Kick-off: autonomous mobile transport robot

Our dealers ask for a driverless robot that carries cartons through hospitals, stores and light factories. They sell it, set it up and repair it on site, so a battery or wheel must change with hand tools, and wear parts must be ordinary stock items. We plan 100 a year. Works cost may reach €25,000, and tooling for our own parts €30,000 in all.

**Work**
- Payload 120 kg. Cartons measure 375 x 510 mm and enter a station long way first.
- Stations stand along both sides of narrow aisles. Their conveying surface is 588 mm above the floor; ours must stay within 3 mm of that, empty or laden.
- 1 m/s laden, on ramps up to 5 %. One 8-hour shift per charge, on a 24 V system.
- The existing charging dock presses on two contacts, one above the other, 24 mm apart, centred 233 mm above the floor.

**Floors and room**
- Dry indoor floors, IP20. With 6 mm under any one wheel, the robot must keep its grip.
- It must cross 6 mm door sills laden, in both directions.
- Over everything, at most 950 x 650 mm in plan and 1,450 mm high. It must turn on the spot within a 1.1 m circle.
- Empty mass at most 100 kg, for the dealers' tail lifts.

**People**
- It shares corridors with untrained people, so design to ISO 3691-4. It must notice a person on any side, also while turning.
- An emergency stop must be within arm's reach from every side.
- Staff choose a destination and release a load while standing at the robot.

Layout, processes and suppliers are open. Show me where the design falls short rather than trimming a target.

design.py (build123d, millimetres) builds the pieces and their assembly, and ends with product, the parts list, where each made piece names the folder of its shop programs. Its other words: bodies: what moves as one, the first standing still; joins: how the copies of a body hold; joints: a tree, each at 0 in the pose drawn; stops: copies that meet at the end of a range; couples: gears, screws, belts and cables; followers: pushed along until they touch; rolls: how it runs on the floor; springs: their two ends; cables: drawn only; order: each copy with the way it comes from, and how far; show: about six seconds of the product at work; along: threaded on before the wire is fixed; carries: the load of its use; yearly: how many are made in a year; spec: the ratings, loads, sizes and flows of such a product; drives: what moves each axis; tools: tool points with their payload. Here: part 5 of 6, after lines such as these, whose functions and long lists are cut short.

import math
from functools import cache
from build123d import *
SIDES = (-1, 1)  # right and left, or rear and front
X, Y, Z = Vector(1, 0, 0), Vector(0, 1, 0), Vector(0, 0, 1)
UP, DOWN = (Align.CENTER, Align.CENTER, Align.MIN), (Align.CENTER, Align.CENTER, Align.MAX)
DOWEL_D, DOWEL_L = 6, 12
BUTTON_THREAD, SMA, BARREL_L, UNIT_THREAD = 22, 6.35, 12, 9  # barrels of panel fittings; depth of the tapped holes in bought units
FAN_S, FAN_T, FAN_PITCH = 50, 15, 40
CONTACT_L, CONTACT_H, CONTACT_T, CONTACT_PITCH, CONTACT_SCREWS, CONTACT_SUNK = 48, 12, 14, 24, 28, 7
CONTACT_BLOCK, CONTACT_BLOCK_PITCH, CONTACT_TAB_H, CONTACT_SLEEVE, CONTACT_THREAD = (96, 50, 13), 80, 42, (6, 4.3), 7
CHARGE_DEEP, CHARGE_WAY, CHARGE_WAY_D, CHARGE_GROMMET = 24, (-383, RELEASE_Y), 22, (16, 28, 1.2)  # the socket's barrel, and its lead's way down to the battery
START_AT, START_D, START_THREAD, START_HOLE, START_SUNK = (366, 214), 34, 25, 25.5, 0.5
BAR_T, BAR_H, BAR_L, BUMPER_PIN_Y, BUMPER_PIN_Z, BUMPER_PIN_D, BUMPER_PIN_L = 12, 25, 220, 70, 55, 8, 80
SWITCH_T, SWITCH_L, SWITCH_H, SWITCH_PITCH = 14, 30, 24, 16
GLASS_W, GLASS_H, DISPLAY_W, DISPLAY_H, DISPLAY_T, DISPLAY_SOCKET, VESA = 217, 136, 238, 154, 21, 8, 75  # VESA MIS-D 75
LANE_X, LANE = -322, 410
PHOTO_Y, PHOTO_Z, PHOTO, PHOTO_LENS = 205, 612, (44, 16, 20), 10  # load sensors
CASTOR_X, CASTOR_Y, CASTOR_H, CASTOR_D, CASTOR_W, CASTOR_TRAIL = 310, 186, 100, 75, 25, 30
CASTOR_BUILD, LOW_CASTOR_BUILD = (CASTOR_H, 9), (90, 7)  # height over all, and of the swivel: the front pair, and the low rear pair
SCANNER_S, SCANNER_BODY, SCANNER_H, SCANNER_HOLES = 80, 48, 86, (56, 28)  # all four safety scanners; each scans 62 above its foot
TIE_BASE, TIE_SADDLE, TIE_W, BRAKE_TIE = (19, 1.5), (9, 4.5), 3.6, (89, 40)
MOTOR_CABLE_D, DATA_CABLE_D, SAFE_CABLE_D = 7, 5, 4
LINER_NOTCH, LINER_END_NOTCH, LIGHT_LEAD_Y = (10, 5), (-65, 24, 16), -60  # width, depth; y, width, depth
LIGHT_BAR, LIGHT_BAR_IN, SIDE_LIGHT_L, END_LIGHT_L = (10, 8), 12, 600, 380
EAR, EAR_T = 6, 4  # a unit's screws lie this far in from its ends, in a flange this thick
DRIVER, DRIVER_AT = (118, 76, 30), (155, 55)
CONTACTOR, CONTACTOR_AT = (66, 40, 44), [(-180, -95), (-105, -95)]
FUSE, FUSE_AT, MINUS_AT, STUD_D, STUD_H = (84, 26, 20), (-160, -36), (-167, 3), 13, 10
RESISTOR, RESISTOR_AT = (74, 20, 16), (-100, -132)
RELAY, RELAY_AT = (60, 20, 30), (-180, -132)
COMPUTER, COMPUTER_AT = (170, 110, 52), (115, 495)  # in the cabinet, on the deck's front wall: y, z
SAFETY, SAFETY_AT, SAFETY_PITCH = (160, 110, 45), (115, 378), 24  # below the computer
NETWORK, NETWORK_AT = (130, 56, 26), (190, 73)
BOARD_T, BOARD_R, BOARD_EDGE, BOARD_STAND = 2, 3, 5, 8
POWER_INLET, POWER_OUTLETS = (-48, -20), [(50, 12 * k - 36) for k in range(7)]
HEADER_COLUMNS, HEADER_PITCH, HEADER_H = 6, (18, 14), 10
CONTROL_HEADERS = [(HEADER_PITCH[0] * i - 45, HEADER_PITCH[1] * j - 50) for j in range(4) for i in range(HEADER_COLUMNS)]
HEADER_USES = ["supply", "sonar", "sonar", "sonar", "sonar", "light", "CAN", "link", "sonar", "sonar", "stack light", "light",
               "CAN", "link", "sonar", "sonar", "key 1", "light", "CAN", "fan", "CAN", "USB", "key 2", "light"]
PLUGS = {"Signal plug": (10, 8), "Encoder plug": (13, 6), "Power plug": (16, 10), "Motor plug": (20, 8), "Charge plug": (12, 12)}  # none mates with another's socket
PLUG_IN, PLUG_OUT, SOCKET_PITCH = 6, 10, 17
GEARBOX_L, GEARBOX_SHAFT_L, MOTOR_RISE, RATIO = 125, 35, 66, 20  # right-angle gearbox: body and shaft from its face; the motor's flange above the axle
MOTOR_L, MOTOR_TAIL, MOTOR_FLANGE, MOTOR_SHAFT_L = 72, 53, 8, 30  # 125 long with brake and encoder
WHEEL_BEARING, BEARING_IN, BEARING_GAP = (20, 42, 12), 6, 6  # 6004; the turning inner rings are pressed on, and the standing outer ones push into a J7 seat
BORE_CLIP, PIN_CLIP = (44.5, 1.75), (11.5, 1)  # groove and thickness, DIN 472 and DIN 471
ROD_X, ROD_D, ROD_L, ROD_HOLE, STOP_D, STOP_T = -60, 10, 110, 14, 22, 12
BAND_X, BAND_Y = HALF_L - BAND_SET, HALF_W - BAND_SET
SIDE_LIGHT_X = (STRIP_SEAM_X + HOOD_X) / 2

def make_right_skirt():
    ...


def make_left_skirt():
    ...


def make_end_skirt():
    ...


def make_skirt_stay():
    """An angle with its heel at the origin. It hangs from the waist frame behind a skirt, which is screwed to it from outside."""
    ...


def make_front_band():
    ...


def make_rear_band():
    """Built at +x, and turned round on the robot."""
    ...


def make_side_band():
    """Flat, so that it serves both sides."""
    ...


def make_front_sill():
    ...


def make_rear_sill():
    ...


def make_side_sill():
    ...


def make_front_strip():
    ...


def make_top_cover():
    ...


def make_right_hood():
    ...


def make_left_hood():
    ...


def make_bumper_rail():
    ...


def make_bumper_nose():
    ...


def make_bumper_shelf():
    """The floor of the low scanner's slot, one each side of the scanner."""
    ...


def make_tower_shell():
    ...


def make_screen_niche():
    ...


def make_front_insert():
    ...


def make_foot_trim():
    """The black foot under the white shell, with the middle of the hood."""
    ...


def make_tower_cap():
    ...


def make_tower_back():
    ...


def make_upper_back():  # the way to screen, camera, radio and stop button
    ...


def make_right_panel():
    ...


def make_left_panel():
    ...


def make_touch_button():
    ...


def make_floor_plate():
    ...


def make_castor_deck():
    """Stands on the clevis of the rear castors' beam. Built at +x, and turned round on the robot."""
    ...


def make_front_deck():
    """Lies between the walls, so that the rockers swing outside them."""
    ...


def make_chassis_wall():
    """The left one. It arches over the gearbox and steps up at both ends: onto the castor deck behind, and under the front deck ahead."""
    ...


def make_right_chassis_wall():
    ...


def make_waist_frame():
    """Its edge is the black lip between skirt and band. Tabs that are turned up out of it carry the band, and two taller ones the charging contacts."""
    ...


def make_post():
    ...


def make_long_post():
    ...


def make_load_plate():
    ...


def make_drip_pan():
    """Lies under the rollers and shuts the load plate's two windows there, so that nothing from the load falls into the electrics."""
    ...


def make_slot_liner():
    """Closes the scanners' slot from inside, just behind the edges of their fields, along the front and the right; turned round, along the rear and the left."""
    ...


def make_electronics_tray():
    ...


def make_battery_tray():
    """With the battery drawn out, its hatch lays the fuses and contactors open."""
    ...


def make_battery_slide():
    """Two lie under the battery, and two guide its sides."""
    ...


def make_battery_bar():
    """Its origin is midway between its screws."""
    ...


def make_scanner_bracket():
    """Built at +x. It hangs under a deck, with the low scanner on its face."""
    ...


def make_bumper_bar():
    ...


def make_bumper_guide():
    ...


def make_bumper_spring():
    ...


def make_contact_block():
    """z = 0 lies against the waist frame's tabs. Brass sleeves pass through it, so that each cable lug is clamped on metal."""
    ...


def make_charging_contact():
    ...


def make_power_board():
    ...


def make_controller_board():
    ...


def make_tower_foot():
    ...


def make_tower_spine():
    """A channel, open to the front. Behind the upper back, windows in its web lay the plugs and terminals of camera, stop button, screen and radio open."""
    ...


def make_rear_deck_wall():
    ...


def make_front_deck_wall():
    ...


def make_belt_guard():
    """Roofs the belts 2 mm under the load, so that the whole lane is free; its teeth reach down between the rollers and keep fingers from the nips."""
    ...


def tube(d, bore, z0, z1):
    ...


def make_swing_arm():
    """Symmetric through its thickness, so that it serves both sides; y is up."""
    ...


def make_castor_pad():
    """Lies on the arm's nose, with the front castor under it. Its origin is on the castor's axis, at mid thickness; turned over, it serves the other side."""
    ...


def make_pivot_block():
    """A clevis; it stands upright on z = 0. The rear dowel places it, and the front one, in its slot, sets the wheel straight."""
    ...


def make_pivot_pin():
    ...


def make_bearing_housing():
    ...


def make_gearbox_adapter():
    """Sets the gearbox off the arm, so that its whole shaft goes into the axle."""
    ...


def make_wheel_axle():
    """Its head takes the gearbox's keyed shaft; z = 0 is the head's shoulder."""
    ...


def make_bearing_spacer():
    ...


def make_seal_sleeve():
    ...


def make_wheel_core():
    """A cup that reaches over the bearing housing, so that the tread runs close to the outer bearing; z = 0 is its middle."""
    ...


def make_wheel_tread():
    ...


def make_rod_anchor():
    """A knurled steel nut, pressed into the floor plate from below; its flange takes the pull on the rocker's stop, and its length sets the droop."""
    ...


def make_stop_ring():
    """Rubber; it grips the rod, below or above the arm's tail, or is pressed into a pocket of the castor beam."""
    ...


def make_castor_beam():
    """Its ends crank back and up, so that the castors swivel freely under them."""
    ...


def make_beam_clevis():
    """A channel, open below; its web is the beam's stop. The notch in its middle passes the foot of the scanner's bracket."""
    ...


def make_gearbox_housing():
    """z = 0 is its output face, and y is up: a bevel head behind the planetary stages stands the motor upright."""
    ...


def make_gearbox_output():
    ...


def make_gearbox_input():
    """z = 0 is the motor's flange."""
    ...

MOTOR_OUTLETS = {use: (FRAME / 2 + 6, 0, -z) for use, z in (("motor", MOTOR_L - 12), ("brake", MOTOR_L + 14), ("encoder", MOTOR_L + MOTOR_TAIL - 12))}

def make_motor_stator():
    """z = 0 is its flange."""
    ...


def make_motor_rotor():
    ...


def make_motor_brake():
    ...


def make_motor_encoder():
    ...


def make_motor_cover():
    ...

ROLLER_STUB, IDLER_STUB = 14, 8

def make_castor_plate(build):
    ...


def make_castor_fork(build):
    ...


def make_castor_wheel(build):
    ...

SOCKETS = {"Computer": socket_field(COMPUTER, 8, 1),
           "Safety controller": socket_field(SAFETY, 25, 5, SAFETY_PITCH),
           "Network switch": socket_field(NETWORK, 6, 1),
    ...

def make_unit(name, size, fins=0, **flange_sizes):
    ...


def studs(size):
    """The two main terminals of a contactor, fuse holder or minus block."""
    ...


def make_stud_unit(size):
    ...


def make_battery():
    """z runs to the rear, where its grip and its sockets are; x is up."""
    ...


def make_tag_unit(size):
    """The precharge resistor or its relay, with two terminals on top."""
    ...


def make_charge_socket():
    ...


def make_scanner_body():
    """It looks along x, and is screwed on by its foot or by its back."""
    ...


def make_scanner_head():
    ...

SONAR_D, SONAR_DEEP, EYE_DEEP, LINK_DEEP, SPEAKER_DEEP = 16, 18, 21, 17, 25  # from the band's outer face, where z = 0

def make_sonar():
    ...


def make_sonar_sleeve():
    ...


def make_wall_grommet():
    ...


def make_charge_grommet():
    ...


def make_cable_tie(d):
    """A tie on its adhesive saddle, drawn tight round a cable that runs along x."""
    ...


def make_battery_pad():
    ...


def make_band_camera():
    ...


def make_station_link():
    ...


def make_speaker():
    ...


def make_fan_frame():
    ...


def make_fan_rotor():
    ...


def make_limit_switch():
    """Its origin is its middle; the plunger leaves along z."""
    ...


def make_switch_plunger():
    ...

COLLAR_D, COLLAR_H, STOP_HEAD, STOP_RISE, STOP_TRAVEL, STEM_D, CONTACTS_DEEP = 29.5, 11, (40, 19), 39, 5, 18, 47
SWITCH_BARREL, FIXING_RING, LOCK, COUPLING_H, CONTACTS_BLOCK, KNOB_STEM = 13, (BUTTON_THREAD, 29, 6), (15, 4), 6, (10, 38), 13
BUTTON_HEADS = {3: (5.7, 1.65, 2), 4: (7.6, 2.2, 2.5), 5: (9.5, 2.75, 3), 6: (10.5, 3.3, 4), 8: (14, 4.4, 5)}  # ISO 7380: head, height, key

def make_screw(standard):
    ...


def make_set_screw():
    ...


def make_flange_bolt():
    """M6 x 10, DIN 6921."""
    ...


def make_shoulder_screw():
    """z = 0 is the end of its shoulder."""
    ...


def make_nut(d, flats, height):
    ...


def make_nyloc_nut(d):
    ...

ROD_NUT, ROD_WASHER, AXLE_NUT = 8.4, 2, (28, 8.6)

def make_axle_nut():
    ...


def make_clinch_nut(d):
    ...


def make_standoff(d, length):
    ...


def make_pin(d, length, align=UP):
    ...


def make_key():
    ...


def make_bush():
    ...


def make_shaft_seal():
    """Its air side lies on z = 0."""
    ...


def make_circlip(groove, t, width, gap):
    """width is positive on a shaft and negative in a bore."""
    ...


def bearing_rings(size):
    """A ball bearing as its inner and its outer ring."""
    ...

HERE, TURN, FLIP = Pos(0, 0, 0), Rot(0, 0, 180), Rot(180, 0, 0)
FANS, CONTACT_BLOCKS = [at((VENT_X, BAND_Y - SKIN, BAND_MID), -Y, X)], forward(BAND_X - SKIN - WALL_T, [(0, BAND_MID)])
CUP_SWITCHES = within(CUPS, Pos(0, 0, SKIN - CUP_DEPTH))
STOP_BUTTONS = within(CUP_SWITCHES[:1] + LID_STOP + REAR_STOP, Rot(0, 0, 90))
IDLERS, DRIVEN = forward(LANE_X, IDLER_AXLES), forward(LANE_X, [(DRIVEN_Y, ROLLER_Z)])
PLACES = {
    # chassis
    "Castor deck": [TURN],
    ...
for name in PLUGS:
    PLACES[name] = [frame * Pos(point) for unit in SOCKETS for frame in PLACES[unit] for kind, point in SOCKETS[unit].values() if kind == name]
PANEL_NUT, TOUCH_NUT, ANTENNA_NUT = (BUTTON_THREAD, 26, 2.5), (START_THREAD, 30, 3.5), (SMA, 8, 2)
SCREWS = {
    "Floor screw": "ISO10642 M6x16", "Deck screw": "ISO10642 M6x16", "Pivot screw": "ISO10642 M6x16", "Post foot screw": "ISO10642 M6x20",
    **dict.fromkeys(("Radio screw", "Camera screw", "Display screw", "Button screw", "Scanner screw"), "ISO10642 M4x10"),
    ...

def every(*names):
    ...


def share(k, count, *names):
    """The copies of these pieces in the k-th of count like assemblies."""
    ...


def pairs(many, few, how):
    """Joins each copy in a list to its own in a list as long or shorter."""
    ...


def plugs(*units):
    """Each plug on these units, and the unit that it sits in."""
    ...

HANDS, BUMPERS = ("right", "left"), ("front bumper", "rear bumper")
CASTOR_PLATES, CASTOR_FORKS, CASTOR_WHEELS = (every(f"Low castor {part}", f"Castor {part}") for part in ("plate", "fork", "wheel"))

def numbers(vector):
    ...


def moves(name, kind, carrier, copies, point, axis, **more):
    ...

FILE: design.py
for k, (name, way) in enumerate((("tower stop", -X), ("lid stop", -Z), ("rear stop", X))):
    moves(name, "slide", "base", [f"Stop head-{k + 1}"], STOP_BUTTONS[k].position, way, range=[0, STOP_TRAVEL], holds_by=[f"Stop head-{k + 1}", f"Stop body-{k + 1}"])
moves("isolator", "hinge", "base", every("Isolator knob"), CUP_SWITCHES[1].position, Y, range=[0, 90], holds_by=["Isolator knob-1", "Isolator body-1"])
moves("fan", "hinge", "base", every("Fan rotor"), FANS[0].position, Y)

WALLS, DECK_WALLS = every("Right chassis wall", "Chassis wall"), every("Rear deck wall", "Front deck wall")
joins = [
    # TIG fillet welds
    *pairs("Bumper shelf", "Bumper rail", "weld"), *pairs("Bumper bar", "Bumper rail", "weld"), *pairs("Tower spine", "Tower foot", "weld"),
    *pairs("Cabinet lid", "Cabinet", "weld"), *pairs("Guide lid", "Rear guide", "weld"),
    *[join for name in ("Wall nut", "Waist nut", "Slide nut") for join in pairs(name, WALLS, "press")],
    *pairs("Skirt nut", "Waist frame", "press"), *pairs(every("Lip nut", "Board nut"), "Electronics tray", "press"),
    *pairs("Switch plate nut", "Switch plate", "press"), *pairs("Guard nut", "Belt guard", "press"),
    *pairs("Panel nut", DECK_WALLS, "press"), *pairs("Keyhole stud", DECK_WALLS, "press"), *pairs(every("Torque nut", "Wall unit nut"), "Front deck wall", "press"),
    *pairs("Return nut", every("Cabinet", "Rear guide"), "press"), *pairs("Hood insert", every("Right hood", "Left hood"), "press"), *pairs("Shell insert", "Shell block", "press"),
    *pairs("Tray nut", every("Electronics tray", "Battery tray"), "press"),
    *pairs("Bore circlip", "Bearing housing", "clamp"),  # it springs out into its groove
    *pairs("Rod anchor", "Floor plate", "press"), *pairs("Wall grommet", WALLS, "snap"), *pairs("Charge grommet", "Waist frame", "snap"),
    *pairs("Pivot dowel", "Floor plate", "press"), *pairs("Module dowel", "Load plate", "press"),
    *pairs("Pivot bush", "Swing arm", "press"), *pairs("Shaft seal", "Bearing housing", "press"),
    *pairs("Clevis dowel", "Castor deck", "press"), *pairs(every("Beam bush", "Beam ring"), "Castor beam", "press"),
    *pairs("Wheel bearing inner", "Wheel axle", "press"),
    *pairs("Wheel tread", "Wheel core", "overmould"),
    *pairs("Droop ring", "Rocker rod", "press"), *pairs("Bump ring", "Rocker rod", "press"),
    *pairs("Sonar sleeve", every("Front band", "Rear band", "Side band"), "snap"), *pairs("Sonar sleeve", "Sonar", "press"),
    *[[plug, unit, "press"] for plug, unit in plugs(*SOCKETS)],  # each is held by its own latch
    # elastic adhesive; light bars, pad and saddles on their own tape
    *pairs("Battery pad", "Battery tray", "glue"), *pairs(every("Motor cable tie", "Encoder cable tie"), "Electronics tray", "glue"),
    *pairs("Bumper nose", "Bumper rail", "glue"), *pairs("Brake cable tie", "Load plate", "glue"),
    *pairs(every("Front sill", "Rear sill", "Side sill"), every("Front band", "Rear band", "Side band"), "glue"),
    *pairs(every("Front strip", "Rear strip", "Side strip", "Side light bar", "End light bar"), "Load plate", "glue"),
    *pairs(every("Shell block", "Foot trim", "Front insert", "Screen niche", "Tower cap"), "Tower shell", "glue"),
    *pairs("Camera pane", "Front insert", "glue"), *pairs("Screen bezel", "Display", "glue"),
]


# ======== Order of assembly
# In service: the rear skirt comes off by four screws from outside; the battery is unplugged there and draws out, and the fuses then lie open. The cabinet lifts off after two screws
# and lays computer, safety controller, network switch and controller board open. The upper back opens the tower, through the windows in its spine.
# Each side skirt comes off by four screws from outside, and carries no switch or lead; with a low jack under the floor plate, below the pivot block, the wheel behind it comes off.
# With a side panel and the drip pan off, either motor lifts out of its gearbox through the load plate.
# With the rear jacked up, the castor beam drops out after four screws, and lays the screws of the rear scanner's bracket open.
def put(copies, way=None, travel=30):
    copies = every(copies) if isinstance(copies, str) else copies
    return {"put": copies, **({"from": numbers(way), "travel": travel} if way else {})}


def fit(copies, travel=30):
    """Puts each copy along its own axis, as a screw or nut goes on."""
    ways = {}
    for copy in every(copies) if isinstance(copies, str) else copies:
        name, k = copy.rsplit("-", 1)
        ways.setdefault(tuple(numbers(Plane(PLACES[name][int(k) - 1]).z_dir)), []).append(copy)
    return [put(same, way, travel) for way, same in ways.items()]


def group(name, steps, way, travel):
    return [{"group": name, "steps": steps}, put([f"@{name}"], way, travel)]


def plug_in(*units):
    return fit([plug for plug, _ in plugs(*units)], PLUG_IN + 2)


def drive_steps(k):
    out = SIDES[k] * Y

    def one(*names):
        return share(k, 2, *names)

    def bearing(i):
        return put(share(2 * k + i, 4, "Wheel bearing inner", "Wheel bearing outer"), -out, 50)

    hub = [put(one("Bearing housing")), put(one("Shaft seal"), -out, 50), bearing(1), put(one("Bearing spacer"), -out, 40), bearing(0), put(one("Bore circlip"), -out, 10),
           put(one("Wheel axle"), -out, 80), put(one("Seal sleeve"), out, 45), put(one("Wheel key"), X, 10)]
    wheel = [put(one("Wheel core")), {"put": one("Wheel tread"), "in_place": "poured"}]  # injected round the primed core
    return group(f"{HANDS[k]} drive", [
        put(one("Swing arm")), *fit(one("Pivot bush"), 15), put(one("Castor pad"), Z), *fit(one("Pad screw")), *group(f"{HANDS[k]} hub", hub, out, 30),
        put(one("Gearbox adapter"), -out, 30), put(one("Gearbox housing", "Gearbox output", "Gearbox input"), -out, GEARBOX_SHAFT_L + 5), *fit(one("Housing screw"), 70), *fit(one("Set screw")),
        put(one("Motor stator", "Motor rotor", "Motor brake", "Motor encoder", "Motor cover"), Z, MOTOR_SHAFT_L + 5), *fit(one("Motor screw"), 25),
        *group(f"{HANDS[k]} tyre", wheel, out, 55), *fit(one("Axle nut"), 12),
        put(one("Pivot block"), -Z, 70), put(one("Pivot pin"), out, 65), *fit(one("Pin circlip"), 5)], Z, ROD_L)


def bumper_steps(k):
    out = (X, -X)[k]

    def one(*names):
        return share(k, 2, *names)

    return group(BUMPERS[k], [
        put(one("Bumper rail")), put(one("Bumper bar"), -out), put(one("Bumper shelf"), -out), put(one("Bumper nose"), out, 50), put(one("Bumper spring"), -out), put(one("Bumper guide"), -out),
        *fit(one("Bumper pin"), BUMPER_PIN_L + 15), *[put(share(i, 4, "Bumper switch", "Switch plunger"), -out) for i in (2 * k, 2 * k + 1)], *fit(one("Switch screw"))], -Z, 70)


def sonar_steps(k, out):
    return [put(share(k, 4, "Sonar sleeve"), out, 8), put(share(k, 4, "Sonar"), -out, 15)]


def wall_steps(k):
    """It comes down inside the rocker, and is then slid outward under it."""
    steps = [put([WALLS[k]]), *fit(share(k, 2, "Wall nut", "Waist nut", "Slide nut", "Wall grommet"), 10)]
    return [{"group": f"{HANDS[k]} wall", "steps": steps}, {"put": [f"@{HANDS[k]} wall"], "path": [[0, -20 * SIDES[k], 0], [0, 0, 180]]}]


def switch_steps(switch, k, nut, out):
    body, head, contacts = (f"{switch} {name}-{k + 1}" for name in ("body", "head" if switch == "Stop" else "knob", "contacts"))
    return [put([body, head], out, 55), put([f"Switch nut-{nut + 1}"], -out, 15), put([contacts], -out, 10)]


def isolator_steps():
    return group("left switch", [put("Switch plate"), *fit("Switch plate nut", 10), put(["Button cup-2"], Y, 10), *switch_steps("Isolator", 0, 1, Y)], Y, 80)


def deck_steps():
    """Built on the bench: tie and rollers are stood in the rear wall, the endless belts are stretched over their heads, and the front wall goes on last."""
    rear = [put("Rear deck wall"), *fit(share(0, 2, "Panel nut", "Keyhole stud"), 10), put("Deck tie", X), *fit(share(0, 2, "Deck tie screw"))]
    front = [put("Front deck wall"), *fit(share(1, 2, "Panel nut", "Keyhole stud") + every("Torque nut", "Wall unit nut"), 10)]
    rollers = [put(share(k, len(IDLERS), "Idler roller", "Idler axle"), X, 20) for k in range(len(IDLERS))]
    return group("deck", [*rear, *rollers, put(every("Motor roller", "Motor roller stator"), X), *fit("Rear axle screw"), {"put": every("Ribbed belt"), "in_place": "wound"},
                          *group("front wall", front, X, 50), *fit(share(1, 2, "Deck tie screw")), put("Torque plate", X), *fit("Torque screw")], Z, 30)


order = [
    put("Floor plate"), put("Pivot dowel", Z, 10), put("Rod anchor", -Z, 15), put("Rocker rod", Z, 15), put("Rod nut", Z, ROD_L), put(share(0, 2, "Rod washer"), Z, ROD_L), put("Droop ring", Z, ROD_L),
    *drive_steps(0), *drive_steps(1), *fit("Pivot screw"), put("Bump ring", Z, 40), put(share(1, 2, "Rod washer"), Z), *fit("Rocker nut"),
    *wall_steps(0), *wall_steps(1), *fit("Floor screw"),
    put(every("Motor driver", "Contactor", "Main fuse", "Minus block", "Precharge resistor", "Precharge relay"), Z, 180), *fit(every("Driver screw", "Floor unit screw")), *plug_in("Motor driver"),
    *fit(share(0, 2, "Board standoff")), put("Power board", Z, 180), *fit(share(0, 2, "Board screw")),
    *group("castor deck", [put("Castor deck"), put("Clevis dowel", -Z, 15)], -Z, 100), put("Front deck", Z, 110), *fit("Deck screw"),
    *group("computer tray", [put("Electronics tray"), *fit(share(0, 2, "Tray nut") + every("Lip nut", "Board nut", "Motor cable tie", "Encoder cable tie"), 10),
                             put("Network switch", Z), *fit("Network screw"), *fit(share(1, 2, "Board standoff")),
                             put("Controller board", Z), *fit(share(1, 2, "Board screw"))], Z, 110),
    *group("battery bay", [put("Battery tray"), *fit(share(1, 2, "Tray nut") + every("Battery pad"), 10)], Z, 110), *fit("Tray screw", 10),
    put("Battery slide", Z, 100), *fit("Slide screw"),
    *[step for k, end in enumerate(("front", "rear")) for step in
      group(f"{end} scanner", [put(share(k, 2, "Scanner bracket")), put(share(k, 2, "Low scanner body", "Low scanner head"), (X, -X)[k]), *fit(share(k, 2, "Low scanner screw"))], -Z, 100)], *fit("Bracket screw"),
    *group("waist", [put("Waist frame"), *fit(every("Skirt nut", "Charge grommet"), 10), put("Skirt stay", -Z), *fit("Stay screw"),
                     *group("contacts", [put("Contact block"), put("Charging contact", X, 10), *fit("Contact sleeve", 10), *fit("Contact screw")], -X, 20), *fit("Contact block screw"),
                     *[put(share(k, 2, "Scanner body", "Scanner head"), Z) for k in (0, 1)], *fit("Scanner screw")], Z, 120), *fit("Waist screw"),
    *isolator_steps(), *fit("Switch plate screw"),
    put("Post", Z, 110), put("Long post", Z, 190), *fit("Post foot screw"),
    *group("beam", [put("Castor beam"), *fit(every("Beam bush", "Beam ring"), 15), put("Beam clevis", Z, 50), put("Beam pin", X, 65), *fit("Beam circlip", 5)], -Z, 100), *fit("Clevis screw", 50),
    *[put(list(castor), -Z) for castor in zip(CASTOR_PLATES, CASTOR_FORKS, CASTOR_WHEELS)],
    *[{"put": [copy for k, copy in enumerate(every("Castor screw")) if SIDES[k % 2] == s], "path": [[0, 0, -20], [0, 8 * s, 0], [0, 0, -CASTOR_H]]} for s in SIDES],
    *group("front sensors", [put("Front band"), put("Front sill", Z), *sonar_steps(0, X), put("Band camera", -X, 10), *fit("Band camera screw")], X, 90),
    *group("rear sensors", [put("Rear band"), put("Rear sill", Z), *sonar_steps(1, -X), put("Speaker", X), *fit("Speaker screw"), *fit(["Touch button-2", "Touch button nut-2"], 15),
                            *fit(every("Charge socket", "Charge socket nut")), put(every("Fan frame", "Fan rotor"), -Y), *fit("Fan screw"), *fit("Fan nut", 10)], Z, 90),
    *[step for k, hand in enumerate(HANDS) for step in group(f"{hand} sensors", [put(share(k, 2, "Side band")), put(share(k, 2, "Side sill"), Z), *sonar_steps(2 + k, SIDES[k] * Y),
                                                                                  put(share(k, 2, "Station link"), -SIDES[k] * Y, 10), *fit(share(k, 2, "Link screw"))], Z, 90)],
    *fit("Band screw"),
    *group("top", [put("Load plate"), put("Module dowel", Z, 10), put("Slot liner", -Z), *fit("Liner screw"), put(every("Side light bar", "End light bar", "Brake cable tie"), -Z),
                   put("Front strip", X), put("Rear strip", -X), *[put([f"Side strip-{k + 1}"], s * Y) for k, s in enumerate(SIDES)], *fit("Cover standoff")], Z, 60),
    *fit("Post head screw"),
    *group("right wing", [put("Right hood"), *fit(share(0, 2, "Hood insert"), 10)], Z, 40),
    *group("left wing", [put("Left hood"), *fit(share(1, 2, "Hood insert"), 10), *fit(["Touch button-1", "Touch button nut-1"], 15)], Z, 40), *fit("Hood screw", 120),
    *group("spine", [put("Tower foot"), put("Tower spine", Z), *group("radio", [put("Radio"), *fit("Radio standoff"), *plug_in("Radio")], X, 60), *fit("Radio screw"),
                     *group("camera", [put("Depth camera"), *fit("Camera standoff")], X, 50), *fit("Camera screw")], Z, 50), *fit(every("Foot screw", "Tower post screw"), 35),
    *group("tower button", [put("Button plate"), *fit("Button standoff"), put(["Button cup-1"], X, 10), *switch_steps("Stop", 0, 0, X)], X, 60), *fit("Button screw"),
    *group("shell", [put("Tower shell"), put(every("Front insert", "Screen niche"), -X, 110), put("Camera pane", X), put("Foot trim", -Z, 50),
                     *group("cap", [put("Tower cap"), *fit(every("Antenna", "Cap stud")), *fit("Antenna nut", 12), *[step for k in (0, 1) for step in fit(share(k, 2, "Key pad", "Key face"))], *fit("Key pad nut", 12)], Z, 30),
                     put("Shell block", -X), *fit("Shell insert", 10)], X, 130),
    *group("screen", [put(every("Display", "Display glass")), put("Screen bezel", X, 40), *fit("Display standoff")], X, 110), *fit("Display screw"),
    put(every("Tower back", "Upper back"), -X), *fit("Back screw"), put("Top cover", Z), *fit("Cover screw"), put("Drip pan", Z), *fit("Pan screw"),
    put("Right skirt", -Y, 100), put("Left skirt", Y, 100), *fit("Skirt screw"),
    *deck_steps(), *fit("Module screw"), *group("guard", [put("Belt guard"), *fit("Guard nut", 10)], Z, 140), *fit("Guard screw"),
    put(every("Computer", "Safety controller", "Roller controller", "Photo sensor"), X), *fit(every("Wall unit screw", "Controller screw", "Photo sensor screw"), 65),
    *plug_in("Network switch", "Computer", "Safety controller", "Roller controller"),  # all their leads now end in the open cabinet
    *group("cabinet", [put("Cabinet"), put("Cabinet lid", Z), *fit(share(0, 2, "Return nut"), 10),
                       put(every("Lamp foot", "Lamp pole", "Lamp base", "Green tier", "Amber tier", "Red tier", "Lamp cap"), Z), *fit("Lamp nut"), *switch_steps("Stop", 1, 2, Z)], Z, 380),
    *group("guide", [put("Rear guide"), put("Guide lid", Z), *fit(share(1, 2, "Return nut"), 10), *switch_steps("Stop", 2, 3, -X)], Z, 380), *fit("Return screw"),
    put("Right panel", -Y, 50), put("Left panel", Y, 50), *fit("Panel screw"), *bumper_steps(0), *bumper_steps(1), *fit("Guide screw", 70),
    put("Battery", -X, 350), put("Battery bar", -X), *fit("Battery screw"), *plug_in("Battery"),  # last of all the leads, with the isolator off
    *[put(share(k, 2, "End skirt"), out, 60) for k, out in enumerate((X, -X))], *fit("End skirt screw"),
    put("Carton", Z, 100),
]


# ======== Cables
BEND = 3.5  # radius of a cable's bends, in diameters
PLUS, MINUS, MOTOR_CABLE = (6, "red rubber"), (6, "black rubber"), (MOTOR_CABLE_D, "orange rubber")  # 6 mm2; 3 x 2.5 mm2, screened
CHARGE, SUPPLY, DATA, SAFE, THIN = (5, "red rubber"), (5, "black rubber"), (DATA_CABLE_D, "blue rubber"), (SAFE_CABLE_D, "yellow rubber"), (3, "grey rubber")
CHARGER = (6, "grey rubber")  # 2 x 1.5 mm2
LUG, POLES, TALL_HEADER = 6, 4, 16  # a ring lug's height on its stud; half the pitch of two heavy poles; a mated power header


def tip(name, k, point, way):
    """Where a cable leaves a copy, and the way that it goes; both given in the piece's coordinates."""
    plane = Plane(PLACES[name][k])
    return plane.from_local_coords(Vector(point)), plane.from_local_coords(way) - plane.origin


def plug(unit, socket, k=0, pole=0):
    """pole is 1 or -1 where a plug takes two single cores."""
    return tip(unit, k, Vector(SOCKETS[unit][socket][1]) + Z * PLUG_OUT + X * pole * POLES, Z)


def battery_plug(socket, out, pole=0):
    """Its leads leave sideways, so that the rear skirt clears them."""
    kind, point = SOCKETS["Battery"][socket]
    return tip("Battery", 0, Vector(point) + Z * PLUG_OUT / 2 + X * pole * POLES + out * (PLUGS[kind][1] / 2 + 1), out)


def tag(unit, side):
    size = RELAY if unit == "Precharge relay" else RESISTOR
    return tip(unit, 0, (side * size[0] / 4, 0, size[2] + 4), Z)


def scanner(name, k, y=0):
    return tip(name, k, (-SCANNER_S / 2, y, SCANNER_BODY / 2), -X)


def lug(unit, stud, way, k=0):
    top = Vector(studs(CONTACTOR if unit == "Contactor" else FUSE)[stud])
    return tip(unit, k, top + (Z * STUD_H if way == Z else Z * LUG + way * STUD_D / 2), way)


def inlet(side):
    return tip("Power board", 0, (POWER_INLET[0], POWER_INLET[1] + side * POLES, BOARD_T + TALL_HEADER), Z)


def outlet(k):
    return tip("Power board", 0, (*POWER_OUTLETS[k], BOARD_T + TALL_HEADER), Z)


def header(use, k=0):
    return tip("Controller board", 0, (*[p for p, u in zip(CONTROL_HEADERS, HEADER_USES) if u == use][k], BOARD_T + (TALL_HEADER if use == "supply" else HEADER_H)), Z)


def back(name, k, deep, x=0, y=0):
    return tip(name, k, (x, y, -deep), -Z)


def sonar_side(k):
    """Beside a corner scanner, a sonar's lead leaves toward the middle."""
    return tip("Sonar", k, (0, 10, 6 - SONAR_DEEP), Y)


def light(name, k, along):
    return tip(name, k, (along, LIGHT_BAR[0] / 2, -LIGHT_BAR[1] / 2), Y)


def lead(kind, start, finish, way=""):
    """A cable along a way of straight runs: "z230" runs to that height, "y" to the finish's y, "o20" on as it started."""
    d, colour = kind
    corners = [start[0]]
    for word in way.split():
        here, axis = list(corners[-1]), "xyzo".index(word[0])
        if axis == 3:
            here = corners[-1] + start[1] * float(word[1:])
        else:
            here[axis] = float(word[1:]) if word[1:] else tuple(finish[0])[axis]
        corners.append(Vector(here))
    corners.append(finish[0])
    through = [start]
    for before, corner, after in zip(corners, corners[1:], corners[2:]):
        a, b = (corner - before).normalized(), (after - corner).normalized()
        reach = BEND * d * math.tan(math.radians(a.get_angle(b)) / 2)
        through += [(corner - a * reach, a), (corner + b * reach, b)]
    through.append((finish[0], -finish[1]))
    through = [stop for k, stop in enumerate(through) if k == 0 or (stop[0] - through[k - 1][0]).length > 0.5]
    return {"d": d, "finish": colour, "through": [["base", numbers(point), numbers(heading)] for point, heading in through]}


def arm_lead(kind, k, use, finish, way=""):
    """It leaves the motor in a free bow, which takes up the arm's swing, and runs on through its tie."""
    (point, heading), (ahead, rise) = tip("Motor stator", k, MOTOR_OUTLETS[use], X), BOWS[use]
    tie, _ = tip(f"{use.title()} cable tie", k, (0, 0, TIE_SADDLE[1] + kind[0] / 2), X)
    cable = lead(kind, (Vector(point.X + ahead, tie.Y, point.Z + rise), Z if rise > 0 else -Z), finish, f"z{tie.Z} {way}")
    cable["through"].insert(0, [f"{HANDS[k]} arm", numbers(point), numbers(heading)])  # only its first bow bends here
    return cable


BOWS = {"motor": (40, -60), "encoder": (44, -70), "brake": (32, 42)}  # forward and up from the outlet
SAFETY_UNIT, DRIVE = "Safety controller", "Motor driver"
# Rails
#   24 V, 50 A    battery > main fuse > isolator; its return is the minus block. A CAN lead brings state of charge and temperature.
#   charge, in    the two dock contacts (30 A) and the socket in the rear band (15 A) each go to a charge port of the pack. The ports let current in only, so contacts and pins are dead;
#                 a charger's voltage wakes the pack's own management, and a flat robot charges with nothing else alive. A shift takes 1200 of the pack's 1440 Wh;
#                 at 5 % the drives are shut off, and the rest is kept for the brake release.
#   24 V, 46 A peak  > two contactors in series > both motor drivers' power stages, 11 A rated and 23 A peak each. The first contactor and the precharge relay close and charge them
#                 through the 22 ohm resistor (1.1 A); 0.3 s later the second contactor closes and the relay opens, so that either contactor alone cuts the drives. All three are read back.
#   24 V, 9 A     isolator > power board, which gives:
#     24 V, 3 A   safety controller, with the four scanners, both wheel brakes, the coils of contactors and relay, and the three drives' safe torque off: 2.1 A
#     24 V, 5 A   roller controller
#     24 V, 3 A   both drivers' logic, with encoders and CAN, which so stay alive in every stop; network switch, with the radio
#     12 V, 3 A   computer, with display, cameras (5 V by USB) and speaker
#     12 V, 3 A   controller board (3.3 V logic) with sonars, links, lamps, keys and fan
# Both drivers are wired alike, socket for socket: the motor by the orange cable, its encoder by the blue one. The driver passes the encoder on to the safety controller, which watches
# speed and direction and chooses the scanners' fields by them: low ones ahead and astern, and from the two corners all round, for turning and for passing close to a station.
# Where the fields are drawn in for docking it allows 0.1 m/s: the laden robot then stops in 8 mm, within the bumper's stroke.
# Each wheel brake hangs on a two-pole safe output of its own, by a yellow lead, and on no driver.
# A person in a field brings a ramped stop; then the brakes fall in and the torque goes off. The three stop buttons and the bumper switches, on two channels, open both
# contactors and take the torque off wheels and motor roller, and all three brakes fall in; so does a ramp that comes late.
# The key in the rear band has the safety controller lift the wheel brakes for pushing, with the contactors open; they fall in again above 0.3 m/s.
# The fixed leads are laced into looms and tied to saddles every 150 mm; each is drawn by itself, without lacing or lugs
cables = [
    # main circuit and precharge
    lead(PLUS, battery_plug("main", -Y, 1), lug("Main fuse", 1, Z), "y-172 x-181 z89 y x"),
    lead(MINUS, battery_plug("main", -Y, -1), lug("Minus block", 1, Z), "y-172 x-188 z86 y x"),
    lead(PLUS, back("Isolator contacts", 0, CONTACTS_DEEP, 10, 0), lug("Main fuse", 0, Z), "y158 x z78 y"),
    lead(PLUS, back("Isolator contacts", 0, CONTACTS_DEEP, -10, -7), lug("Contactor", 0, -X), "y158 x-174 z y-52 x-222 y"),
    lead(PLUS, lug("Contactor", 1, X), lug("Contactor", 0, -X, 1)),
    lead(PLUS, lug("Contactor", 1, X, 1), plug(DRIVE, "supply", 0, 1), "x-32 z132 y-140 x92 z87 x y"),
    lead(PLUS, lug("Contactor", 1, Y, 1), plug(DRIVE, "supply", 1, 1), "y-8 x92 z132 y z87 x"),
    lead(MINUS, lug("Minus block", 1, X), plug(DRIVE, "supply", 0, -1), "x z100 y"),
    lead(MINUS, lug("Minus block", 1, Y), plug(DRIVE, "supply", 1, -1), "y z100 y-8 x92 y x"),
    lead(THIN, lug("Contactor", 1, Z), tag("Precharge relay", -1), "z96 y x"),
    lead(THIN, tag("Precharge relay", 1), tag("Precharge resistor", -1), "z71 x"),
    lead(THIN, tag("Precharge resistor", 1), lug("Contactor", 1, Z, 1), "z92 x-56 y x"),
    lead(PLUS, back("Isolator contacts", 0, CONTACTS_DEEP, -10, 7), inlet(1), "y158 x z77 y"),
    lead(MINUS, lug("Minus block", 0, Z), inlet(-1), "z77 y"),
    # charging, and the pack's CAN
    lead(CHARGE, battery_plug("dock", Y, -1), tip("Contact screw", 1, (0, 0, BUTTON_HEADS[4][1]), Z), "y160 x384 y x320 z210 x358 z"),
    lead(SUPPLY, battery_plug("dock", Y, 1), tip("Contact screw", 2, (0, 0, BUTTON_HEADS[4][1]), Z), "y160 x384 y x328 z"),
    lead(CHARGER, tip("Charge socket", 0, (-START_THREAD / 2, 0, -BAND_X - CHARGE_WAY[0]), -X), battery_plug("charger", Y), "z"),
    lead(THIN, battery_plug("CAN", Y), header("CAN", 3), "y144 x y"),
    # motors, encoders and brakes; the drivers' safe torque off, encoder outputs and CAN
    arm_lead(MOTOR_CABLE, 0, "motor", plug(DRIVE, "motor", 0), "x"),
    arm_lead(MOTOR_CABLE, 1, "motor", plug(DRIVE, "motor", 1), "x"),
    arm_lead(DATA, 0, "encoder", plug(DRIVE, "encoder", 0), "x"),
    arm_lead(DATA, 1, "encoder", plug(DRIVE, "encoder", 1), "x"),
    arm_lead(SAFE, 0, "brake", plug(SAFETY_UNIT, 20), "x184 z252 y132 z y"),
    arm_lead(SAFE, 1, "brake", plug(SAFETY_UNIT, 21), "x z320 y x184 z"),
    lead(SAFE, plug(DRIVE, "torque off", 0), plug(SAFETY_UNIT, 0), "z92 x68 z288 y x160 z"),
    lead(SAFE, plug(DRIVE, "torque off", 1), plug(SAFETY_UNIT, 4), "z92 x84 y36 z280 x160 z y"),
    lead(SAFE, plug(DRIVE, "encoder out", 0), plug(SAFETY_UNIT, 1), "z92 x68 y-88 z216 x132 y x168 z"),
    lead(SAFE, plug(DRIVE, "encoder out", 1), plug(SAFETY_UNIT, 5), "z92 y x92 z148 x160 z"),
    lead(THIN, plug(DRIVE, "CAN", 0), header("CAN", 0), "z104 y x88 z141 x"),
    lead(THIN, plug(DRIVE, "CAN", 1), header("CAN", 1), "z84 y-32 x88 y z141 x"),
    # branches of the power board
    lead(SUPPLY, outlet(0), plug("Roller controller", 5), "z80 x-40 z280 y-24 x145 y z"),
    lead(SUPPLY, outlet(1), plug(SAFETY_UNIT, 2), "z80 x-44 z288 y108 x168 z y"),
    lead(THIN, outlet(2), plug(DRIVE, "logic", 0), "z77 y0 x y"),
    lead(THIN, outlet(3), plug(DRIVE, "logic", 1), "z77 x-40 y24 x y"),
    lead(THIN, outlet(4), plug("Network switch", 3), "z104 y112 x-20 z164 x96 y x"),
    lead(SUPPLY, outlet(5), header("supply"), "z100 x-32 z156 x y"),
    lead(SUPPLY, outlet(6), plug("Computer", 7), "z100 x-36 z280 x180 z456 y z"),
    # safety: coils, scanners, stop buttons, bumpers, start and brake release
    lead(SAFE, tip("Contactor", 0, (0, CONTACTOR[1] / 2, CONTACTOR[2] / 4), Y), plug(SAFETY_UNIT, 8), "y-52 x-40 z272 y-8 x168 z y"),
    lead(SAFE, tip("Contactor", 1, (0, CONTACTOR[1] / 2, CONTACTOR[2] / 4), Y), plug(SAFETY_UNIT, 9), "y-60 x-48 z264 y-16 x168 z y"),
    lead(SAFE, tip("Precharge relay", 0, (RELAY[0] / 2 - 2 * EAR, 0, RELAY[2] - 6), X), plug(SAFETY_UNIT, 22), "x-132 y-40 x-68 z264 y-8 x208 y132 z y"),
    lead(SAFE, scanner("Low scanner body", 0), plug(SAFETY_UNIT, 12), "x208 y x92 z280 x188 z"),
    lead(SAFE, scanner("Low scanner body", 1), plug(SAFETY_UNIT, 13), "x-196 z92 x68 z264 x196 y z"),
    lead(SAFE, scanner("Scanner body", 0, -10), plug(SAFETY_UNIT, 23), "o10 y-92 z280 x232 z y"),
    lead(SAFE, scanner("Scanner body", 1, -10), plug(SAFETY_UNIT, 24), "o10 y120 z288 x224 z y"),
    lead(SAFE, back("Stop contacts", 0, CONTACTS_DEEP), plug(SAFETY_UNIT, 6), "x312 z284 x168 z y"),
    lead(SAFE, back("Stop contacts", 1, CONTACTS_DEEP), plug(SAFETY_UNIT, 7), "z380 x250 z620 y-50 z440 x168 y z"),  # with a loop, as the lamp's
    lead(SAFE, tip("Stop contacts", 2, (CONTACTS_BLOCK[0], 0, 8 - CONTACTS_DEEP), X), plug(SAFETY_UNIT, 10), "z350 y110 z590 y70 z280 x-36 y148 x160 y z"),  # with a loop, so that the guide lifts off
    lead(SAFE, back("Bumper switch", 0, SWITCH_L / 2), plug(SAFETY_UNIT, 16), "x304 z96 y24 z284 x232 z y"),
    lead(SAFE, back("Bumper switch", 1, SWITCH_L / 2), plug(SAFETY_UNIT, 17), "x304 z92 y36 z288 x208 z y"),
    lead(SAFE, back("Bumper switch", 2, SWITCH_L / 2), plug(SAFETY_UNIT, 18), "x-80 y132 x-48 z272 y100 x216 z y"),
    lead(SAFE, back("Bumper switch", 3, SWITCH_L / 2), plug(SAFETY_UNIT, 19), "x-212 z104 x-40 z288 x196 z y"),
    lead(THIN, tip("Touch button", 0, (0, -START_THREAD / 2, 2.5 - BARREL_L), -Y), plug(SAFETY_UNIT, 14), "y156 x312 z288 y x216 z400 x192 z"),
    lead(THIN, back("Touch button", 1, BARREL_L), plug(SAFETY_UNIT, 15), "x-56 y24 x160 y84 z y"),
    # network and computer
    lead(DATA, plug("Network switch", 2), plug(SAFETY_UNIT, 11), "z y"),
    lead(DATA, plug("Network switch", 1), plug("Computer", 6), "z168 x z x190 y"),
    lead(DATA, plug("Radio", 1), plug("Network switch", 0), "x310 z804 x352 y68 z316 y x312 z164 x"),
    lead(DATA, scanner("Scanner body", 0, 10), plug("Network switch", 4), "o10 y x"),
    lead(DATA, scanner("Scanner body", 1, 10), plug("Network switch", 5), "o10 y x"),
    lead(THIN, back("Antenna", 0, BARREL_L), plug("Radio", 0), "z1100 y x312 z"),
    lead(THIN, back("Antenna", 1, BARREL_L), plug("Radio", 2), "z1100 y x312 z"),
    lead(DATA, back("Display", 0, DISPLAY_SOCKET), plug("Computer", 5), "x316 y56 z324 y16 z284 x188 z456 y z"),
    lead(DATA, back("Depth camera", 0, 0), plug("Computer", 4), "x317 z216 x212 y x172 z"),
    lead(THIN, back("Band camera", 0, EYE_DEEP), plug("Computer", 1), "x328 y x176 z"),
    lead(THIN, back("Band camera", 1, EYE_DEEP), plug("Computer", 3), "x316 y132 x224 y z472 x164 z"),
    lead(THIN, back("Speaker", 0, SPEAKER_DEEP), plug("Computer", 2), "x-56 z264 y24 x180 y z"),
    lead(THIN, header("USB"), plug("Computer", 0), "z284 y-96 z472 y z"),
    # sonars, station links, lamps, keys and fan, on the controller board
    lead(THIN, back("Sonar", 0, SONAR_DEEP), header("sonar", 3), "x368 y x"),
    lead(THIN, sonar_side(1), header("sonar", 7), "y140 x200 z204 y x"),
    lead(THIN, sonar_side(2), header("sonar", 4), "y-140 z208 x y"),
    lead(THIN, back("Sonar", 3, SONAR_DEEP), header("sonar", 6), "x-368 z208 y-20 x y"),
    lead(THIN, back("Sonar", 4, SONAR_DEEP), header("sonar", 0), "y x"),
    lead(THIN, back("Sonar", 5, SONAR_DEEP), header("sonar", 2), "y-176 x y"),
    lead(THIN, back("Sonar", 6, SONAR_DEEP), header("sonar", 1), "y104 z141 x124 y-140 x y"),
    lead(THIN, back("Sonar", 7, SONAR_DEEP), header("sonar", 5), "y232 x196 z208 y x"),
    lead(THIN, back("Station link", 0, LINK_DEEP), header("link", 0), "y x"),
    lead(THIN, back("Station link", 1, LINK_DEEP), header("link", 1), "y104 x z156 y"),
    lead(THIN, light("Side light bar", 0, -SIDE_LIGHT_X), header("light", 0), "y-152 z208 x y"),
    lead(THIN, light("Side light bar", 1, SIDE_LIGHT_X), header("light", 3), "y140 x180 z204 y z141 x"),
    lead(THIN, light("End light bar", 0, LIGHT_LEAD_Y), header("light", 1), "x224 z148 y x"),
    lead(THIN, light("End light bar", 1, LIGHT_LEAD_Y), header("light", 2), "x-52 z164 y-24 x y"),
    lead(THIN, back("Lamp base", 0, 0), header("stack light"), "z360 y-150 z640 y-116 z240 y-76 x228 y z152 x"),  # with a loop, so that the cabinet lifts off
    lead(THIN, back("Key pad", 0, BARREL_L), header("key 1"), "o12 z1084 y-12 x312 z148 x y"),
    lead(THIN, back("Key pad", 1, BARREL_L), header("key 2"), "o12 z1084 y-8 x312 z141 x y"),
    lead(THIN, tip("Fan frame", 0, (FAN_S / 2, 0, FAN_T / 2), X), header("fan"), "x-60 y8 z148 x y"),
    # roller deck
    lead(SAFE, plug("Roller controller", 4), plug(SAFETY_UNIT, 3), "x160 y z"),
    lead(THIN, plug("Roller controller", 3), header("CAN", 2), "x160 z148 y-96 x y"),
    lead(SUPPLY, tip("Motor roller stator", 0, (0, 0, LANE + ROLLER_STUB), Z), plug("Roller controller", 2), "x148 y z"),
    lead(THIN, tip("Photo sensor", 0, (0, 0, PHOTO[2]), Z), plug("Roller controller", 0), "x140 y z"),
    lead(THIN, tip("Photo sensor", 1, (0, 0, PHOTO[2]), Z), plug("Roller controller", 1), "x140 y z"),
]

if __name__ == "__main__":
    assembly = Compound(children=[
        HERE * make_floor_plate(),  # Floor plate-1
        HERE * make_load_plate(),  # Load plate-1
        HERE * make_tower_foot(),  # Tower foot-1
        HERE * make_front_deck(),  # Front deck-1
        HERE * make_chassis_wall(),  # Chassis wall-1
        HERE * make_right_chassis_wall(),  # Right chassis wall-1
        HERE * make_drip_pan(),  # Drip pan-1
        HERE * make_rear_deck_wall(),  # Rear deck wall-1
        HERE * make_front_deck_wall(),  # Front deck wall-1
        HERE * make_belt_guard(),  # Belt guard-1
        HERE * make_waist_frame(),  # Waist frame-1
        HERE * make_right_panel(),  # Right panel-1
        HERE * make_left_panel(),  # Left panel-1
        HERE * make_tower_spine(),  # Tower spine-1
        HERE * make_electronics_tray(),  # Electronics tray-1
        HERE * make_battery_tray(),  # Battery tray-1
        HERE * make_tower_shell(),  # Tower shell-1
        HERE * make_tower_back(),  # Tower back-1

        HERE * make_upper_back(),  # Upper back-1
        HERE * make_front_band(),  # Front band-1
        HERE * make_front_sill(),  # Front sill-1
        HERE * make_top_cover(),  # Top cover-1
        HERE * make_front_strip(),  # Front strip-1
        HERE * make_right_hood(),  # Right hood-1
        HERE * make_left_hood(),  # Left hood-1
        HERE * make_foot_trim(),  # Foot trim-1
        HERE * make_screen_niche(),  # Screen niche-1
        HERE * make_front_insert(),  # Front insert-1
        HERE * make_tower_cap(),  # Tower cap-1
        PLACES["Castor deck"][0] * make_castor_deck(),  # Castor deck-1
        *[place * piece for piece in [make_clinch_nut(6)] for place in PLACES["Wall nut"]],  # Wall nut
        *[place * piece for piece in [make_clinch_nut(5)] for place in PLACES["Waist nut"]],  # Waist nut
        *[place * piece for piece in [make_clinch_nut(4)] for place in PLACES["Slide nut"]],  # Slide nut
        *[place * piece for piece in [make_wall_grommet()] for place in PLACES["Wall grommet"]],  # Wall grommet
        *[place * piece for piece in [make_charge_grommet()] for place in PLACES["Charge grommet"]],  # Charge grommet
        *[place * piece for piece in [make_clinch_nut(4)] for place in PLACES["Skirt nut"]],  # Skirt nut
        *[place * piece for piece in [make_skirt_stay()] for place in PLACES["Skirt stay"]],  # Skirt stay
        *[place * piece for piece in [make_screw(SCREWS["Stay screw"])] for place in PLACES["Stay screw"]],  # Stay screw
        *[place * piece for piece in [make_screw(SCREWS["Floor screw"])] for place in PLACES["Floor screw"]],  # Floor screw
        *[place * piece for piece in [make_screw(SCREWS["Deck screw"])] for place in PLACES["Deck screw"]],  # Deck screw
        *[place * piece for piece in [make_screw(SCREWS["Waist screw"])] for place in PLACES["Waist screw"]],  # Waist screw
        *[place * piece for piece in [make_post()] for place in PLACES["Post"]],  # Post
        *[place * piece for piece in [make_long_post()] for place in PLACES["Long post"]],  # Long post
        *[place * piece for piece in [make_screw(SCREWS["Post foot screw"])] for place in PLACES["Post foot screw"]],  # Post foot screw
        *[place * piece for piece in [make_screw(SCREWS["Post head screw"])] for place in PLACES["Post head screw"]],  # Post head screw
        *[place * piece for piece in [make_screw(SCREWS["Pan screw"])] for place in PLACES["Pan screw"]],  # Pan screw
        *[place * piece for piece in [make_slot_liner()] for place in PLACES["Slot liner"]],  # Slot liner
        *[place * piece for piece in [make_screw(SCREWS["Liner screw"])] for place in PLACES["Liner screw"]],  # Liner screw
        *[place * piece for piece in [make_castor_plate(CASTOR_BUILD)] for place in PLACES["Castor plate"]],  # Castor plate
        *[place * piece for piece in [make_castor_fork(CASTOR_BUILD)] for place in PLACES["Castor fork"]],  # Castor fork
        *[place * piece for piece in [make_castor_wheel(CASTOR_BUILD)] for place in PLACES["Castor wheel"]],  # Castor wheel
        *[place * piece for piece in [make_castor_plate(LOW_CASTOR_BUILD)] for place in PLACES["Low castor plate"]],  # Low castor plate
        *[place * piece for piece in [make_castor_fork(LOW_CASTOR_BUILD)] for place in PLACES["Low castor fork"]],  # Low castor fork
        *[place * piece for piece in [make_castor_wheel(LOW_CASTOR_BUILD)] for place in PLACES["Low castor wheel"]],  # Low castor wheel
        *[place * piece for piece in [make_flange_bolt()] for place in PLACES["Castor screw"]],  # Castor screw
        *[place * piece for piece in [make_swing_arm()] for place in PLACES["Swing arm"]],  # Swing arm
        *[place * piece for piece in [make_castor_pad()] for place in PLACES["Castor pad"]],  # Castor pad
        *[place * piece for piece in [make_screw(SCREWS["Pad screw"])] for place in PLACES["Pad screw"]],  # Pad screw
        *[place * piece for piece in [make_bush()] for place in PLACES["Pivot bush"]],  # Pivot bush
        *[place * piece for piece in [make_pivot_block()] for place in PLACES["Pivot block"]],  # Pivot block
        *[place * piece for piece in [make_pivot_pin()] for place in PLACES["Pivot pin"]],  # Pivot pin
        *[place * piece for piece in [make_circlip(*PIN_CLIP, 2, 3.3)] for place in PLACES["Pin circlip"]],  # Pin circlip
        *[place * piece for piece in [make_pin(DOWEL_D, DOWEL_L)] for place in PLACES["Pivot dowel"]],  # Pivot dowel
        *[place * piece for piece in [make_screw(SCREWS["Pivot screw"])] for place in PLACES["Pivot screw"]],  # Pivot screw
        *[place * piece for piece in [make_bearing_housing()] for place in PLACES["Bearing housing"]],  # Bearing housing
        *[place * piece for piece in [make_screw(SCREWS["Housing screw"])] for place in PLACES["Housing screw"]],  # Housing screw
        *[place * piece for piece in [make_shaft_seal()] for place in PLACES["Shaft seal"]],  # Shaft seal
        *[place * piece for piece in [bearing_rings(WHEEL_BEARING)[0]] for place in PLACES["Wheel bearing inner"]],  # Wheel bearing inner
        *[place * piece for piece in [bearing_rings(WHEEL_BEARING)[1]] for place in PLACES["Wheel bearing outer"]],  # Wheel bearing outer
        *[place * piece for piece in [make_bearing_spacer()] for place in PLACES["Bearing spacer"]],  # Bearing spacer
        *[place * piece for piece in [make_circlip(*BORE_CLIP, -4, 7)] for place in PLACES["Bore circlip"]],  # Bore circlip
        *[place * piece for piece in [make_wheel_axle()] for place in PLACES["Wheel axle"]],  # Wheel axle
        *[place * piece for piece in [make_set_screw()] for place in PLACES["Set screw"]],  # Set screw
        *[place * piece for piece in [make_seal_sleeve()] for place in PLACES["Seal sleeve"]],  # Seal sleeve
        *[place * piece for piece in [make_key()] for place in PLACES["Wheel key"]],  # Wheel key
        *[place * piece for piece in [make_wheel_core()] for place in PLACES["Wheel core"]],  # Wheel core
        *[place * piece for piece in [make_wheel_tread()] for place in PLACES["Wheel tread"]],  # Wheel tread
        *[place * piece for piece in [make_axle_nut()] for place in PLACES["Axle nut"]],  # Axle nut
        *[place * piece for piece in [make_gearbox_adapter()] for place in PLACES["Gearbox adapter"]],  # Gearbox adapter
        *[place * piece for piece in [make_gearbox_housing()] for place in PLACES["Gearbox housing"]],  # Gearbox housing
        *[place * piece for piece in [make_gearbox_output()] for place in PLACES["Gearbox output"]],  # Gearbox output
        *[place * piece for piece in [make_gearbox_input()] for place in PLACES["Gearbox input"]],  # Gearbox input
        *[place * piece for piece in [make_motor_stator()] for place in PLACES["Motor stator"]],  # Motor stator
        *[place * piece for piece in [make_motor_rotor()] for place in PLACES["Motor rotor"]],  # Motor rotor
        *[place * piece for piece in [make_motor_brake()] for place in PLACES["Motor brake"]],  # Motor brake
        *[place * piece for piece in [make_motor_encoder()] for place in PLACES["Motor encoder"]],  # Motor encoder
        *[place * piece for piece in [make_motor_cover()] for place in PLACES["Motor cover"]],  # Motor cover
        *[place * piece for piece in [make_screw(SCREWS["Motor screw"])] for place in PLACES["Motor screw"]],  # Motor screw
        *[place * piece for piece in [make_rod_anchor()] for place in PLACES["Rod anchor"]],  # Rod anchor
        *[place * piece for piece in [make_pin(ROD_D, ROD_L, DOWN)] for place in PLACES["Rocker rod"]],  # Rocker rod
        *[place * piece for piece in [make_nut(ROD_D, 16, ROD_NUT)] for place in PLACES["Rod nut"]],  # Rod nut
        *[place * piece for piece in [tube(20, 10.5, 0, ROD_WASHER)] for place in PLACES["Rod washer"]],  # Rod washer
        *[place * piece for piece in [make_stop_ring()] for place in PLACES["Droop ring"]],  # Droop ring
        *[place * piece for piece in [make_stop_ring()] for place in PLACES["Bump ring"]],  # Bump ring
        *[place * piece for piece in [make_nyloc_nut(ROD_D)] for place in PLACES["Rocker nut"]],  # Rocker nut
        PLACES["Castor beam"][0] * make_castor_beam(),  # Castor beam-1
        PLACES["Beam clevis"][0] * make_beam_clevis(),  # Beam clevis-1
        PLACES["Beam pin"][0] * make_pivot_pin(),  # Beam pin-1
        *[place * piece for piece in [make_bush()] for place in PLACES["Beam bush"]],  # Beam bush
        *[place * piece for piece in [make_stop_ring()] for place in PLACES["Beam ring"]],  # Beam ring
        *[place * piece for piece in [make_circlip(*PIN_CLIP, 2, 3.3)] for place in PLACES["Beam circlip"]],  # Beam circlip
        *[place * piece for piece in [make_pin(DOWEL_D, DOWEL_L)] for place in PLACES["Clevis dowel"]],  # Clevis dowel
        *[place * piece for piece in [make_screw(SCREWS["Clevis screw"])] for place in PLACES["Clevis screw"]],  # Clevis screw
        *[place * piece for piece in [make_bumper_rail()] for place in PLACES["Bumper rail"]],  # Bumper rail
        *[place * piece for piece in [make_bumper_nose()] for place in PLACES["Bumper nose"]],  # Bumper nose
        *[place * piece for piece in [make_bumper_shelf()] for place in PLACES["Bumper shelf"]],  # Bumper shelf
        *[place * piece for piece in [make_bumper_bar()] for place in PLACES["Bumper bar"]],  # Bumper bar
        *[place * piece for piece in [make_bumper_guide()] for place in PLACES["Bumper guide"]],  # Bumper guide
        *[place * piece for piece in [make_shoulder_screw()] for place in PLACES["Bumper pin"]],  # Bumper pin
        *[place * piece for piece in [make_bumper_spring()] for place in PLACES["Bumper spring"]],  # Bumper spring
        *[place * piece for piece in [make_screw(SCREWS["Guide screw"])] for place in PLACES["Guide screw"]],  # Guide screw
        *[place * piece for piece in [make_limit_switch()] for place in PLACES["Bumper switch"]],  # Bumper switch
        *[place * piece for piece in [make_switch_plunger()] for place in PLACES["Switch plunger"]],  # Switch plunger
        *[place * piece for piece in [make_screw(SCREWS["Switch screw"])] for place in PLACES["Switch screw"]],  # Switch screw
        *[place * piece for piece in [make_unit("Motor driver", DRIVER, 1, ear=UNIT_THREAD, hole=4)] for place in PLACES["Motor driver"]],  # Motor driver
        *[place * piece for piece in [make_screw(SCREWS["Driver screw"])] for place in PLACES["Driver screw"]],  # Driver screw
        *[place * piece for piece in [make_stud_unit(CONTACTOR)] for place in PLACES["Contactor"]],  # Contactor
        PLACES["Main fuse"][0] * make_stud_unit(FUSE),  # Main fuse-1
        PLACES["Minus block"][0] * make_stud_unit(FUSE),  # Minus block-1
        PLACES["Precharge resistor"][0] * make_tag_unit(RESISTOR),  # Precharge resistor-1
        PLACES["Precharge relay"][0] * make_tag_unit(RELAY),  # Precharge relay-1
        *[place * piece for piece in [make_screw(SCREWS["Floor unit screw"])] for place in PLACES["Floor unit screw"]],  # Floor unit screw
        PLACES["Power board"][0] * make_power_board(),  # Power board-1
        PLACES["Controller board"][0] * make_controller_board(),  # Controller board-1
        *[place * piece for piece in [make_standoff(3, BOARD_STAND)] for place in PLACES["Board standoff"]],  # Board standoff
        *[place * piece for piece in [make_screw(SCREWS["Board screw"])] for place in PLACES["Board screw"]],  # Board screw
        *[place * piece for piece in [make_clinch_nut(3)] for place in PLACES["Board nut"]],  # Board nut
        *[place * piece for piece in [make_screw(SCREWS["Tray screw"])] for place in PLACES["Tray screw"]],  # Tray screw
        *[place * piece for piece in [make_clinch_nut(4)] for place in PLACES["Lip nut"]],  # Lip nut
        *[place * piece for piece in [make_cable_tie(MOTOR_CABLE_D)] for place in PLACES["Motor cable tie"]],  # Motor cable tie
        *[place * piece for piece in [make_cable_tie(DATA_CABLE_D)] for place in PLACES["Encoder cable tie"]],  # Encoder cable tie
        *[place * piece for piece in [make_cable_tie(SAFE_CABLE_D)] for place in PLACES["Brake cable tie"]],  # Brake cable tie
        PLACES["Computer"][0] * make_unit("Computer", COMPUTER, 5),  # Computer-1
        PLACES["Safety controller"][0] * make_unit("Safety controller", SAFETY),  # Safety controller-1
        PLACES["Network switch"][0] * make_unit("Network switch", NETWORK),  # Network switch-1
        *[place * piece for piece in [make_screw(SCREWS["Wall unit screw"])] for place in PLACES["Wall unit screw"]],  # Wall unit screw
        *[place * piece for piece in [make_clinch_nut(4)] for place in PLACES["Wall unit nut"]],  # Wall unit nut
        *[place * piece for piece in [make_screw(SCREWS["Network screw"])] for place in PLACES["Network screw"]],  # Network screw
        *[place * piece for piece in [make_clinch_nut(4)] for place in PLACES["Tray nut"]],  # Tray nut
        *[place * piece for piece in [make_battery_slide()] for place in PLACES["Battery slide"]],  # Battery slide
        *[place * piece for piece in [make_screw(SCREWS["Slide screw"])] for place in PLACES["Slide screw"]],  # Slide screw
        PLACES["Battery pad"][0] * make_battery_pad(),  # Battery pad-1
        PLACES["Battery"][0] * make_battery(),  # Battery-1
        PLACES["Battery bar"][0] * make_battery_bar(),  # Battery bar-1
        *[place * piece for piece in [make_screw(SCREWS["Battery screw"])] for place in PLACES["Battery screw"]],  # Battery screw
        *[place * piece for piece in [make_scanner_body()] for place in PLACES["Scanner body"]],  # Scanner body
        *[place * piece for piece in [make_scanner_head()] for place in PLACES["Scanner head"]],  # Scanner head
        *[place * piece for piece in [make_screw(SCREWS["Scanner screw"])] for place in PLACES["Scanner screw"]],  # Scanner screw
        *[place * piece for piece in [make_screw(SCREWS["Low scanner screw"])] for place in PLACES["Low scanner screw"]],  # Low scanner screw
        *[place * piece for piece in [make_scanner_body()] for place in PLACES["Low scanner body"]],  # Low scanner body
        *[place * piece for piece in [make_scanner_head()] for place in PLACES["Low scanner head"]],  # Low scanner head
        *[place * piece for piece in [make_scanner_bracket()] for place in PLACES["Scanner bracket"]],  # Scanner bracket
        *[place * piece for piece in [make_screw(SCREWS["Bracket screw"])] for place in PLACES["Bracket screw"]],  # Bracket screw
        PLACES["Rear band"][0] * make_rear_band(),  # Rear band-1
        *[place * piece for piece in [make_side_band()] for place in PLACES["Side band"]],  # Side band
        PLACES["Rear sill"][0] * make_rear_sill(),  # Rear sill-1
        *[place * piece for piece in [make_side_sill()] for place in PLACES["Side sill"]],  # Side sill
        *[place * piece for piece in [make_screw(SCREWS["Band screw"])] for place in PLACES["Band screw"]],  # Band screw
        *[place * piece for piece in [make_sonar()] for place in PLACES["Sonar"]],  # Sonar
        *[place * piece for piece in [make_sonar_sleeve()] for place in PLACES["Sonar sleeve"]],  # Sonar sleeve
        *[place * piece for piece in [make_band_camera()] for place in PLACES["Band camera"]],  # Band camera
        *[place * piece for piece in [make_screw(SCREWS["Band camera screw"])] for place in PLACES["Band camera screw"]],  # Band camera screw
        *[place * piece for piece in [make_station_link()] for place in PLACES["Station link"]],  # Station link
        *[place * piece for piece in [make_screw(SCREWS["Link screw"])] for place in PLACES["Link screw"]],  # Link screw
        PLACES["Speaker"][0] * make_speaker(),  # Speaker-1
        *[place * piece for piece in [make_screw(SCREWS["Speaker screw"])] for place in PLACES["Speaker screw"]],  # Speaker screw
        PLACES["Fan frame"][0] * make_fan_frame(),  # Fan frame-1
        PLACES["Fan rotor"][0] * make_fan_rotor(),  # Fan rotor-1
        *[place * piece for piece in [make_screw(SCREWS["Fan screw"])] for place in PLACES["Fan screw"]],  # Fan screw
        *[place * piece for piece in [make_nyloc_nut(4)] for place in PLACES["Fan nut"]],  # Fan nut
        PLACES["Contact block"][0] * make_contact_block(),  # Contact block-1
        *[place * piece for piece in [make_charging_contact()] for place in PLACES["Charging contact"]],  # Charging contact
        *[place * piece for piece in [tube(*CONTACT_SLEEVE, 0, CONTACT_BLOCK[2] - CONTACT_SUNK)] for place in PLACES["Contact sleeve"]],  # Contact sleeve
        *[place * piece for piece in [make_screw(SCREWS["Contact screw"])] for place in PLACES["Contact screw"]],  # Contact screw
        *[place * piece for piece in [make_screw(SCREWS["Contact block screw"])] for place in PLACES["Contact block screw"]],  # Contact block screw
        *[place * piece for piece in [make_touch_button()] for place in PLACES["Touch button"]],  # Touch button
        *[place * piece for piece in [make_nut(*TOUCH_NUT)] for place in PLACES["Touch button nut"]],  # Touch button nut
        PLACES["Charge socket"][0] * make_charge_socket(),  # Charge socket-1
        PLACES["Charge socket nut"][0] * make_nut(*TOUCH_NUT),  # Charge socket nut-1
        PLACES["Right skirt"][0] * make_right_skirt(),  # Right skirt-1
        PLACES["Left skirt"][0] * make_left_skirt(),  # Left skirt-1
        *[place * piece for piece in [make_end_skirt()] for place in PLACES["End skirt"]],  # End skirt
